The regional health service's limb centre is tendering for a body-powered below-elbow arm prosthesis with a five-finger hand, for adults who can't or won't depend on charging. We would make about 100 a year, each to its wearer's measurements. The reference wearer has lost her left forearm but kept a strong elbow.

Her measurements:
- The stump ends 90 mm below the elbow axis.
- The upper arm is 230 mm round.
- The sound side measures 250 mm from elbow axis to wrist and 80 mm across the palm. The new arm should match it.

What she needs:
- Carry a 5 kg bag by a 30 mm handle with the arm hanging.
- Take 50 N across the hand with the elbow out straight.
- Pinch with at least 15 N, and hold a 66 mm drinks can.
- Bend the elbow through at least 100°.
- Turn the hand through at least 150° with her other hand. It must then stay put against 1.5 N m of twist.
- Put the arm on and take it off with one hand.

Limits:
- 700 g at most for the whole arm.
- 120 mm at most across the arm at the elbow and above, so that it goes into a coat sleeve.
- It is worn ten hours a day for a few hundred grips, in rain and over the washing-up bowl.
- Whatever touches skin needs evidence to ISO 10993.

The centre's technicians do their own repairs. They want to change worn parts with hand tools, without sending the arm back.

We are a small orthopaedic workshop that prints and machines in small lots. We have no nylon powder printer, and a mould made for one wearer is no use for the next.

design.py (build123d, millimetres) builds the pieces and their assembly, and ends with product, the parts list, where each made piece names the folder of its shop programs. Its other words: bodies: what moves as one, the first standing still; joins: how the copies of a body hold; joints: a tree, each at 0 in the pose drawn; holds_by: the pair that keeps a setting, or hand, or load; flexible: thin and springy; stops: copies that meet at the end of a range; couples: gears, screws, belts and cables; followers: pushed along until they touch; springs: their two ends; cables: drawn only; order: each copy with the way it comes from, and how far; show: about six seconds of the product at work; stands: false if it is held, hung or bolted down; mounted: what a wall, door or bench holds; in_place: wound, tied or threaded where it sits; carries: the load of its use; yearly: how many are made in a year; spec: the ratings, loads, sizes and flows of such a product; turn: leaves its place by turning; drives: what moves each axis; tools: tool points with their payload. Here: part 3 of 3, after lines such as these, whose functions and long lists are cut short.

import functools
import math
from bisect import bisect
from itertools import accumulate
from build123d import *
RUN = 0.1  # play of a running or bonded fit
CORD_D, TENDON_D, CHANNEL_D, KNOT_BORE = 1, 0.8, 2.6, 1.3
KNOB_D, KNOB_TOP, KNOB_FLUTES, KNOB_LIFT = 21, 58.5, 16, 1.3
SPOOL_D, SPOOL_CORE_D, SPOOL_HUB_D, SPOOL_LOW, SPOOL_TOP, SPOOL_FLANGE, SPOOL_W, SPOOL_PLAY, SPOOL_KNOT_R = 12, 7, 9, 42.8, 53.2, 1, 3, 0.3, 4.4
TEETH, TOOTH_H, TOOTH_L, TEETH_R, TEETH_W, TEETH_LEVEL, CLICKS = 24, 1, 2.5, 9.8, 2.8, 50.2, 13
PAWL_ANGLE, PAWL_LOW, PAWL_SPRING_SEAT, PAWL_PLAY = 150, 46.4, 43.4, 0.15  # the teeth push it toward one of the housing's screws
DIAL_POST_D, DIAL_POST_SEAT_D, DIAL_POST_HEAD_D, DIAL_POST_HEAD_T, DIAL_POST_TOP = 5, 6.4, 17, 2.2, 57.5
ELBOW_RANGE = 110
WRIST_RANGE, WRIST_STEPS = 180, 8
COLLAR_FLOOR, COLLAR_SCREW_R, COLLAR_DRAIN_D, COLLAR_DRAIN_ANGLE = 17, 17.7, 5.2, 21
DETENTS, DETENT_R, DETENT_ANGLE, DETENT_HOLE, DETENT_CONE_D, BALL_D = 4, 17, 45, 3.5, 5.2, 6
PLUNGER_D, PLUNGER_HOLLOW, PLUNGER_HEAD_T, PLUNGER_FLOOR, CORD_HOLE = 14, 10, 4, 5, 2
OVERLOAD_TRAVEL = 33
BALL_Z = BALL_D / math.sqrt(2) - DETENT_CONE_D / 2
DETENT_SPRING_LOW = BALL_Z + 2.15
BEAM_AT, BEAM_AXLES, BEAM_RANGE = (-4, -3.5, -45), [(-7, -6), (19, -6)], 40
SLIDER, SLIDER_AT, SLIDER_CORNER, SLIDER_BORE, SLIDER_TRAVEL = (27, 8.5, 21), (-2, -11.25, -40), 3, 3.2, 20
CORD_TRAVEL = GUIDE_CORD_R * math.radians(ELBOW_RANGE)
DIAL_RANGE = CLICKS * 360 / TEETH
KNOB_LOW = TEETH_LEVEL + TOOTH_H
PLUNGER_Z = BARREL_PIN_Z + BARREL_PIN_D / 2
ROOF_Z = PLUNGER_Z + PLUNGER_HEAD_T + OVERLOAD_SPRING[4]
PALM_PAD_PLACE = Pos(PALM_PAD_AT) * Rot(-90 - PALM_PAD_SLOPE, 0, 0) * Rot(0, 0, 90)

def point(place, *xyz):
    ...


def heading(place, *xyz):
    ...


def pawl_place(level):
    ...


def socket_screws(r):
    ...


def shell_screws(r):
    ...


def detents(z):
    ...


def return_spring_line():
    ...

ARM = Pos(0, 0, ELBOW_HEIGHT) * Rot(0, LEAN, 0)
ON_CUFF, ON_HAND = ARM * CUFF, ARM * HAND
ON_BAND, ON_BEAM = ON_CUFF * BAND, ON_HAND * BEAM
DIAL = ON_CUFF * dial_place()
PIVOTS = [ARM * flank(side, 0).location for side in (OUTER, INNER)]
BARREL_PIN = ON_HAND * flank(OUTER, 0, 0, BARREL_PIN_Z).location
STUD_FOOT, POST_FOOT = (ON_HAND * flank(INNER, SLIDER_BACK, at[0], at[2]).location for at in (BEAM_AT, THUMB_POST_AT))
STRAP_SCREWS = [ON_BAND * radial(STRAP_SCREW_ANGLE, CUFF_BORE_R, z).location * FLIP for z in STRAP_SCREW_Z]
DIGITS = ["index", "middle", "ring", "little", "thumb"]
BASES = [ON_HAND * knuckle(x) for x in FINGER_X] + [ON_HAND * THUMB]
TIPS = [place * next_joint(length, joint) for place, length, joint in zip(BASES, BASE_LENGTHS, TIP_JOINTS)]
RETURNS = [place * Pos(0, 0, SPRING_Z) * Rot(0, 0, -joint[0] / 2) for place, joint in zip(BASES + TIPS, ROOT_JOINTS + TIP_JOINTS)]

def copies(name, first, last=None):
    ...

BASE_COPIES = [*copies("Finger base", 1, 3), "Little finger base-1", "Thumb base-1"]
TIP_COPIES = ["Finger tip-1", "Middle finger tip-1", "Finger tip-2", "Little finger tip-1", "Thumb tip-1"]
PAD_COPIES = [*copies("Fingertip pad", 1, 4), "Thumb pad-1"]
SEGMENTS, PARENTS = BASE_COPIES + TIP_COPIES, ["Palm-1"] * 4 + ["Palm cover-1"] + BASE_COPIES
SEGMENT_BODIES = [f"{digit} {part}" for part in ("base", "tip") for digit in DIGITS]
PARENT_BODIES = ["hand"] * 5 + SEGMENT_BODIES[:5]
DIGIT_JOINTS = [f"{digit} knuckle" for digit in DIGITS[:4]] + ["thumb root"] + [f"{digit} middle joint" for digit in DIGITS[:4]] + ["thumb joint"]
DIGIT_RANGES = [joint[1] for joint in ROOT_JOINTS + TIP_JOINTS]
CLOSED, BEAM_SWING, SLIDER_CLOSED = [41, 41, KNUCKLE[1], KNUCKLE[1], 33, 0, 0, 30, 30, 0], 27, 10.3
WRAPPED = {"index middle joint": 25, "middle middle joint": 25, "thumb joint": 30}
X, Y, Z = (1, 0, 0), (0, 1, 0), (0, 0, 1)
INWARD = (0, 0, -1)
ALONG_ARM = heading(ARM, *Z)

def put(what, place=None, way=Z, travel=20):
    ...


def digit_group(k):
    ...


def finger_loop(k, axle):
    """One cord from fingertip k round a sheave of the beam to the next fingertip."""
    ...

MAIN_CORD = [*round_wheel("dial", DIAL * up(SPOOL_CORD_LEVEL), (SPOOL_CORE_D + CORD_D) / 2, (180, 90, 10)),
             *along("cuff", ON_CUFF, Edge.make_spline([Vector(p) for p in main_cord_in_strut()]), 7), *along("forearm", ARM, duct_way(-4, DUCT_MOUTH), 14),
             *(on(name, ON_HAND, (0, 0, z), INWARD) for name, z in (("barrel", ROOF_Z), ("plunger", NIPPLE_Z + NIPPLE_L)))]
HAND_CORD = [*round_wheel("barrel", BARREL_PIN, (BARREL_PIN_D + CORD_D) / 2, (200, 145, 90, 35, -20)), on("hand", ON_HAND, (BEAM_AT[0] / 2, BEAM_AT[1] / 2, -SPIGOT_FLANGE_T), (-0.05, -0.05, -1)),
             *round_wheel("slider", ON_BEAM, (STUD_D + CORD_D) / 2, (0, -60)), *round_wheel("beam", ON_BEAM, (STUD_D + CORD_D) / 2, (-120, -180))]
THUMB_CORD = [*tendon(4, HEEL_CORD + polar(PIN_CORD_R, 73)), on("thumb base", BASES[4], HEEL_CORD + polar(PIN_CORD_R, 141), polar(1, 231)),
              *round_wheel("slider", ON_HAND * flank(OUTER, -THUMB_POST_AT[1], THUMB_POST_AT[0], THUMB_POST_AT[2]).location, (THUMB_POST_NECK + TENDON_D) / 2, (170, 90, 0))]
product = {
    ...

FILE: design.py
    # Inserts, hubs, nuts, spool and cross pins are bonded with epoxy, elbow caps and pads with a silicone that peels off for service.
    "joins": [
        ["Cuff pad-1", "Cuff-1", "glue"], ["Strap pad-1", "Strap-1", "sew"], ["Dial post-1", "Cuff-1", "glue"], ["Dial spool-1", "Dial knob-1", "glue"],
        ["Liner bush-1", "Forearm shell-1", "glue"], ["Palm pad-1", "Palm cover-1", "glue"],
        *([f"Short insert-{k + 1}", host, "glue"] for k, host in enumerate(["Cuff-1"] * 4 + ["Cartridge cage-1"] * 3 + TIP_COPIES)),
        *([f"Insert-{k + 1}", host, "glue"] for k, host in enumerate(["Wrist collar-1"] * 4 + ["Palm-1"] * 7)),
        *([f"{name}-{k}", host, how] for k in (1, 2) for name, host, how in (("Elbow hub", "Forearm shell-1", "glue"), ("Elbow cap", "Cuff-1", "glue"),
                                                                             ("Elbow bush", "Cuff-1", "press"), ("Wrist bush", "Wrist collar-1", "press"))),
        *([nut, "Inner socket-1", "glue"] for nut in copies("Socket nut", 1, 3)),
        *([axle, plate, "press"] for axle in copies("Sheave axle", 1, 4) for plate in copies("Beam plate", 1, 2)),
        ["Wrist stop pin-1", "Wrist spigot-1", "press"], ["Beam stud-1", "Slider-1", "press"], ["Thumb post-1", "Slider-1", "press"], ["Knuckle pin-1", "Palm-1", "press"],
        ["Wrist clip-1", "Wrist spigot-1", "snap"], ["Beam clip-1", "Beam stud-1", "snap"],
        *([sleeve, "Slider-1", "press"] for sleeve in copies("Slider bush", 1, 2)),
        *([f"Digit bush-{k + 1}", segment, "press"] for k, segment in enumerate(SEGMENTS)),
        *([f"Digit pin-{k + 1}", host, "press"] for k, host in enumerate(BASE_COPIES + ["Palm cover-1"])),
        *([f"Cross pin-{k + 1}", host, "glue"] for k, host in enumerate(BASE_COPIES)),
        *([pad_copy, host, "glue"] for pad_copy, host in zip(PAD_COPIES, TIP_COPIES)),
    ],
    "joints": [
        {"name": "elbow", "type": "hinge", "on": "cuff", "moves": "forearm", "at": ARM.position, "axis": heading(ARM, *Y), "range": [0, ELBOW_RANGE], "holds_by": "hand"},
        # The knob is wound anticlockwise over the pawl, and pulled out to let the cord go.
        {"name": "dial", "type": "turn-slide", "on": "cuff", "moves": "dial", "at": point(DIAL, 0, 0, KNOB_LOW), "axis": heading(DIAL, *Z),
         "range": {"slide": [0, KNOB_LIFT], "turn": [0, DIAL_RANGE]}, "holds_by": ["Dial knob-1", "Dial pawl-1"]},
        {"name": "pawl", "type": "slide", "on": "cuff", "moves": "pawl", "at": (DIAL * pawl_place(PAWL_LOW)).position, "axis": heading(DIAL, *Z), "range": [-TOOTH_H - RUN, 0]},
        {"name": "wrist", "type": "hinge", "on": "forearm", "moves": "hand", "at": ON_HAND.position, "axis": ALONG_ARM, "range": [-WRIST_RANGE / 2, WRIST_RANGE / 2],
         "holds_by": ["Detent ball-1", "Wrist spigot-1"]},
        *({"name": f"detent {k + 1}", "type": "slide", "on": "forearm", "moves": f"detent {k + 1}", "at": (ON_HAND * place).position, "axis": ALONG_ARM, "range": [0, 1.5]}
          for k, place in enumerate(detents(BALL_Z))),
        {"name": "barrel", "type": "slide", "on": "forearm", "moves": "barrel", "at": BARREL_PIN.position, "axis": ALONG_ARM, "range": [0, SLIDER_TRAVEL]},
        {"name": "overload", "type": "slide", "on": "barrel", "moves": "plunger", "at": point(ON_HAND, 0, 0, PLUNGER_Z), "axis": ALONG_ARM, "range": [0, OVERLOAD_TRAVEL]},
        {"name": "equaliser", "type": "slide", "on": "hand", "moves": "slider", "at": point(ON_HAND, *SLIDER_AT), "axis": ALONG_ARM, "range": [0, SLIDER_TRAVEL]},
        # The beam's swing ends where ring and little finger meet their stops.
        {"name": "balance", "type": "hinge", "on": "slider", "moves": "beam", "at": ON_BEAM.position, "axis": heading(ON_BEAM, *Z), "range": [0, BEAM_RANGE]},
        *({"name": name, "type": "hinge", "on": PARENT_BODIES[k], "moves": SEGMENT_BODIES[k], "at": (BASES + TIPS)[k].position, "axis": heading(RETURNS[k], *Z), "range": [0, DIGIT_RANGES[k]]}
          for k, name in enumerate(DIGIT_JOINTS)),
    ],
    "stops": [
        *({"joint": "elbow", "at": end, "between": ["Cuff-1", "Forearm shell-1"]} for end in (0, ELBOW_RANGE)),
        *({"joint": "dial.turn", "at": end, "between": ["Dial knob-1", "Dial housing-1"]} for end in (0, DIAL_RANGE)),
        *({"joint": "wrist", "at": way * WRIST_RANGE / 2, "between": ["Wrist stop pin-1", "Wrist collar-1"]} for way in (-1, 1)),
        {"joint": "barrel", "at": 0, "between": ["Spring barrel-1", "Wrist collar-1"]}, {"joint": "barrel", "at": SLIDER_TRAVEL, "between": ["Spring barrel-1", "Cartridge cage-1"]},
        *({"joint": "equaliser", "at": end, "between": ["Slider-1", "Palm-1"]} for end in (0, SLIDER_TRAVEL)),
        {"joint": "overload", "at": 0, "between": ["Plunger-1", "Barrel pin-1"]}, {"joint": "overload", "at": OVERLOAD_TRAVEL, "between": ["Plunger-1", "Spring barrel-1"]},
        {"joint": "balance", "at": 0, "between": ["Beam plate-1", "Thumb post-1"]},
        *({"joint": name, "at": end, "between": [SEGMENTS[k], PARENTS[k]]} for k, name in enumerate(DIGIT_JOINTS) for end in (0, DIGIT_RANGES[k])),
    ],
    "couples": [
        {"follows": "barrel", "drive": "elbow", "ratio": SLIDER_CLOSED / ELBOW_RANGE, "cable": True},
        {"follows": "overload", "drive": "barrel", "ratio": CORD_TRAVEL / SLIDER_CLOSED - 1, "cable": True},
        {"follows": "equaliser", "drive": "barrel", "ratio": 1, "cable": True},
        {"follows": "balance", "drive": "equaliser", "ratio": BEAM_SWING / SLIDER_CLOSED, "cable": True},
        {"follows": "thumb root", "drive": "equaliser", "ratio": CLOSED[4] / SLIDER_CLOSED, "cable": True},
        # In a pinch the tip segments of thumb, index and middle finger stay on their stops; their tendons curl them only round what is held.
        *({"follows": name, "drive": "balance", "ratio": CLOSED[k] / BEAM_SWING, "cable": True} for k, name in enumerate(DIGIT_JOINTS) if CLOSED[k] and k != 4),
    ],
    "followers": [{"joint": "pawl", "between": ["Dial pawl-1", "Dial knob-1"], "toward": 1},
                  *({"joint": f"detent {k + 1}", "between": [f"Detent ball-{k + 1}", "Wrist spigot-1"], "toward": -1} for k in range(DETENTS))],
    "springs": [
        {"copy": "Dial spring-1", "from": ["dial", point(DIAL, 0, 0, SPOOL_TOP)], "to": ["cuff", point(DIAL, 0, 0, DIAL_POST_TOP)]},
        {"copy": "Pawl spring-1", "from": ["cuff", (DIAL * pawl_place(PAWL_SPRING_SEAT)).position], "to": ["pawl", (DIAL * pawl_place(PAWL_LOW)).position]},
        {"copy": "Overload spring-1", "from": ["plunger", point(ON_HAND, 0, 0, PLUNGER_Z + PLUNGER_HEAD_T)], "to": ["barrel", point(ON_HAND, 0, 0, ROOF_Z)]},
        *({"copy": f"Detent spring-{k + 1}", "from": [f"detent {k + 1}", point(ON_HAND * place, 0, 0, DETENT_SPRING_LOW)], "to": ["forearm", point(ON_HAND * place, 0, 0, COLLAR_FLOOR)]}
          for k, place in enumerate(detents(0))),
        *({"copy": f"Return spring-{k + 1}", "from": [PARENT_BODIES[k], point(place, *(return_spring_line()[0] @ 0))], "to": [SEGMENT_BODIES[k], point(place, *(return_spring_line()[2] @ 1))]}
          for k, place in enumerate(RETURNS)),
    ],
    # There are no electrics: the wearer's elbow is the only supply. All cords are braided UHMWPE line, with spliced eyes at pin, stud and post
    "cables": [
        {"d": CORD_D, "finish": "white cord", "through": MAIN_CORD},
        {"d": CORD_D, "finish": "white cord", "through": HAND_CORD},
        *({"d": TENDON_D, "finish": "black cord", "through": finger_loop(2 * k, axle)} for k, axle in enumerate(BEAM_AXLES)),
        {"d": TENDON_D, "finish": "black cord", "through": THUMB_CORD},
    ],
    "order": [
        put("Palm-1"),
        put(copies("Insert", 5, 8), ON_HAND), put(copies("Insert", 9, 11), ON_HAND, Y, 30),
        # The eye of the hand's cord lies between the beam's plates as the beam goes onto its stud.
        {"group": "equaliser", "steps": [
            {"group": "beam", "steps": [put("Beam plate-1"), put(copies("Sheave axle", 1, 4), ON_HAND, Y), put(copies("Beam sheave", 1, 2), ON_HAND, Y), put("Beam plate-2", ON_HAND, Y)]},
            put("Slider-1"), put(copies("Slider bush", 1, 2), ON_HAND, Z, 25), put(["Beam stud-1", "Thumb post-1"], ON_HAND, (0, -1, 0), 25), put("@beam", ON_HAND, Y), put("Beam clip-1", STUD_FOOT, (-1, 0, 0), 30)]},
        put("@equaliser", ON_HAND, Y, 50), put(copies("Guide rod", 1, 2), ON_HAND, Z, 60),
        *(step for k in range(4) for step in (digit_group(k), put("@" + DIGITS[k], RETURNS[k], X, 30))),
        put("Knuckle pin-1", ON_HAND, X, 85),
        {"group": "spigot", "steps": [put("Wrist spigot-1"), put("Wrist stop pin-1", ON_HAND)]},
        put("@spigot", ON_HAND), put(copies("Spigot screw", 1, 4), ON_HAND, Z, 35),
        {"group": "collar", "steps": [put("Wrist collar-1"), put([*copies("Insert", 1, 4), "Wrist bush-2"], ON_HAND), put("Wrist bush-1", ON_HAND, INWARD)]},
        put("@collar", ON_HAND, Z, 30), {"put": ["Wrist clip-1"], "path": [heading(ON_HAND, -1, 0, 0) * 10, ALONG_ARM * 10]},
        put(copies("Detent ball", 1, DETENTS), ON_HAND, Z, 30), put(copies("Detent spring", 1, DETENTS), ON_HAND, Z, 30),
        {"group": "cartridge", "steps": [
            put("Spring barrel-1"), *(put(name, ON_HAND, INWARD, 110) for name in ("Overload spring-1", "Plunger-1", "Swivel nipple-1")), put("Barrel pin-1", BARREL_PIN, Z, 30)]},
        put("@cartridge", ON_HAND, Z, 20),
        # The wrist screws draw the cage down onto the detent springs; the cage shuts the barrel's pin in.
        {"group": "cage", "steps": [put("Cartridge cage-1"), *(put(f"Short insert-{k + 5}", ON_HAND * place) for k, place in enumerate(shell_screws(0)))]},
        put("@cage", ON_HAND, Z, 110), put(copies("Wrist screw", 1, 4), ON_HAND, Z, 45),
        # The thumb's tendon is hooked on its post as the cover goes on; then each tendon is drawn taut and clamped.
        {"group": "cover", "steps": [put("Palm cover-1"), put("Palm pad-1", ON_HAND * PALM_PAD_PLACE), digit_group(4), put("@thumb", RETURNS[4], X, 40), put("Digit pin-6", BASES[4], Z, 25)]},
        put("@cover", ON_HAND, Y, 40), put(copies("Cover screw", 1, 3), ON_HAND, Y, 25),
        # The main cord is threaded through the shell's liner before the shell goes on; three screws take it off again for service.
        {"group": "shell", "steps": [
            put("Forearm shell-1"), {"put": ["Cord liner-1"], "in_place": "threaded"}, put("Liner bush-1", ARM, INWARD, 120),
            *(put(f"Elbow hub-{k + 1}", place, INWARD, 15) for k, place in enumerate(PIVOTS)), put("Cord guide-1", PIVOTS[0])]},
        put("@shell", ARM, Z, 120), *(put(f"Shell screw-{k + 1}", ON_HAND * place) for k, place in enumerate(shell_screws(0))),
        {"group": "cuff", "steps": [
            put("Cuff-1"), put(copies("Short insert", 1, 2), STRAP_SCREWS[0], Z, 12), put(copies("Short insert", 3, 4), DIAL), put("Dial post-1", DIAL, INWARD, 25),
            *(put(f"Elbow bush-{k + 1}", place, INWARD) for k, place in enumerate(PIVOTS)),
            put("Pawl spring-1", DIAL), put("Dial pawl-1", DIAL), put("Dial housing-1", DIAL), put(copies("Housing screw", 1, 2), DIAL),
            {"put": ["Strap-1"], "in_place": "threaded"}, put(copies("Strap screw", 1, 2), STRAP_SCREWS[0], Z, 12)]},
        put("@cuff", ARM, (0.1, 0, 1), 60),
        *(put(f"{name}-{k + 1}", place) for name in ("Elbow post", "Elbow screw, thread lock", "Elbow cap") for k, place in enumerate(PIVOTS)),
        # The main cord is led up the strut, knotted to the spool, wound on and laid in its notch; then the knob goes onto the greased post.
        {"group": "knob", "steps": [put("Dial knob-1"), put("Dial spool-1", DIAL, INWARD)]},
        put("@knob", DIAL), put("Dial spring-1", DIAL), put("Dial cap-1", DIAL), put("Dial screw, thread lock-1", DIAL),
        {"group": "socket", "steps": [put("Inner socket-1"), *(put(f"Socket nut-{k + 1}", ARM * place, INWARD, 12) for k, place in enumerate(socket_screws(0)))]},
        {"put": ["@socket"], "path": [ALONG_ARM * 115, heading(ARM, *X) * -10, ALONG_ARM * 125]},
        *(put(f"Socket screw-{k + 1}", ARM * place) for k, place in enumerate(socket_screws(0))),
        put("Cuff pad-1", ON_CUFF, Z, 50), put("Strap pad-1", ON_CUFF, Z, 50),
    ],
    "show": [
        {"move": {"elbow": ELBOW_RANGE}, "seconds": 1.3}, {"move": {"dial.turn": DIAL_RANGE}, "seconds": 0.6}, {"move": {"dial.slide": KNOB_LIFT}, "seconds": 0.2},
        {"move": {"dial.turn": 0}, "seconds": 0.3}, {"move": {"dial.slide": 0}, "seconds": 0.2}, {"move": {"elbow": 30}, "seconds": 0.7}, {"move": {"wrist": WRIST_RANGE / 2}, "seconds": 0.6},
        {"move": {"elbow": 45, **WRAPPED}, "seconds": 0.5}, {"move": {"elbow": 30, **dict.fromkeys(WRAPPED, 0)}, "seconds": 0.4},
        {"move": {"elbow": ELBOW_RANGE}, "seconds": 0.7}, {"move": {"elbow": 0}, "seconds": 0.9}, {"move": {"wrist": 0}, "seconds": 0.4},
    ],
    "drives": [],  # no motor: the wearer's elbow drives the hand
    "tools": [{"on": "Palm cover-1", "at": point(ON_HAND * PALM_PAD_PLACE, 0, 0, 0), "payload_kg": 5}],
    "carries": [{"on": ["Palm-1"], "newtons": 50}],
    "stands": False,
    "mounted": ["Cuff-1"],  # it is strapped to the wearer's upper arm
    "spec": {"grams": 548,
             "work": [{"drive": "elbow", "by": "arm", "out": "equaliser", "travel": SLIDER_CLOSED, "newtons": 180}],
             "loads": [{"on": "Palm-1", "newtons": 50, "way": heading(ARM, *X)}]},  # the payload on a level arm, against the elbow's stop
}
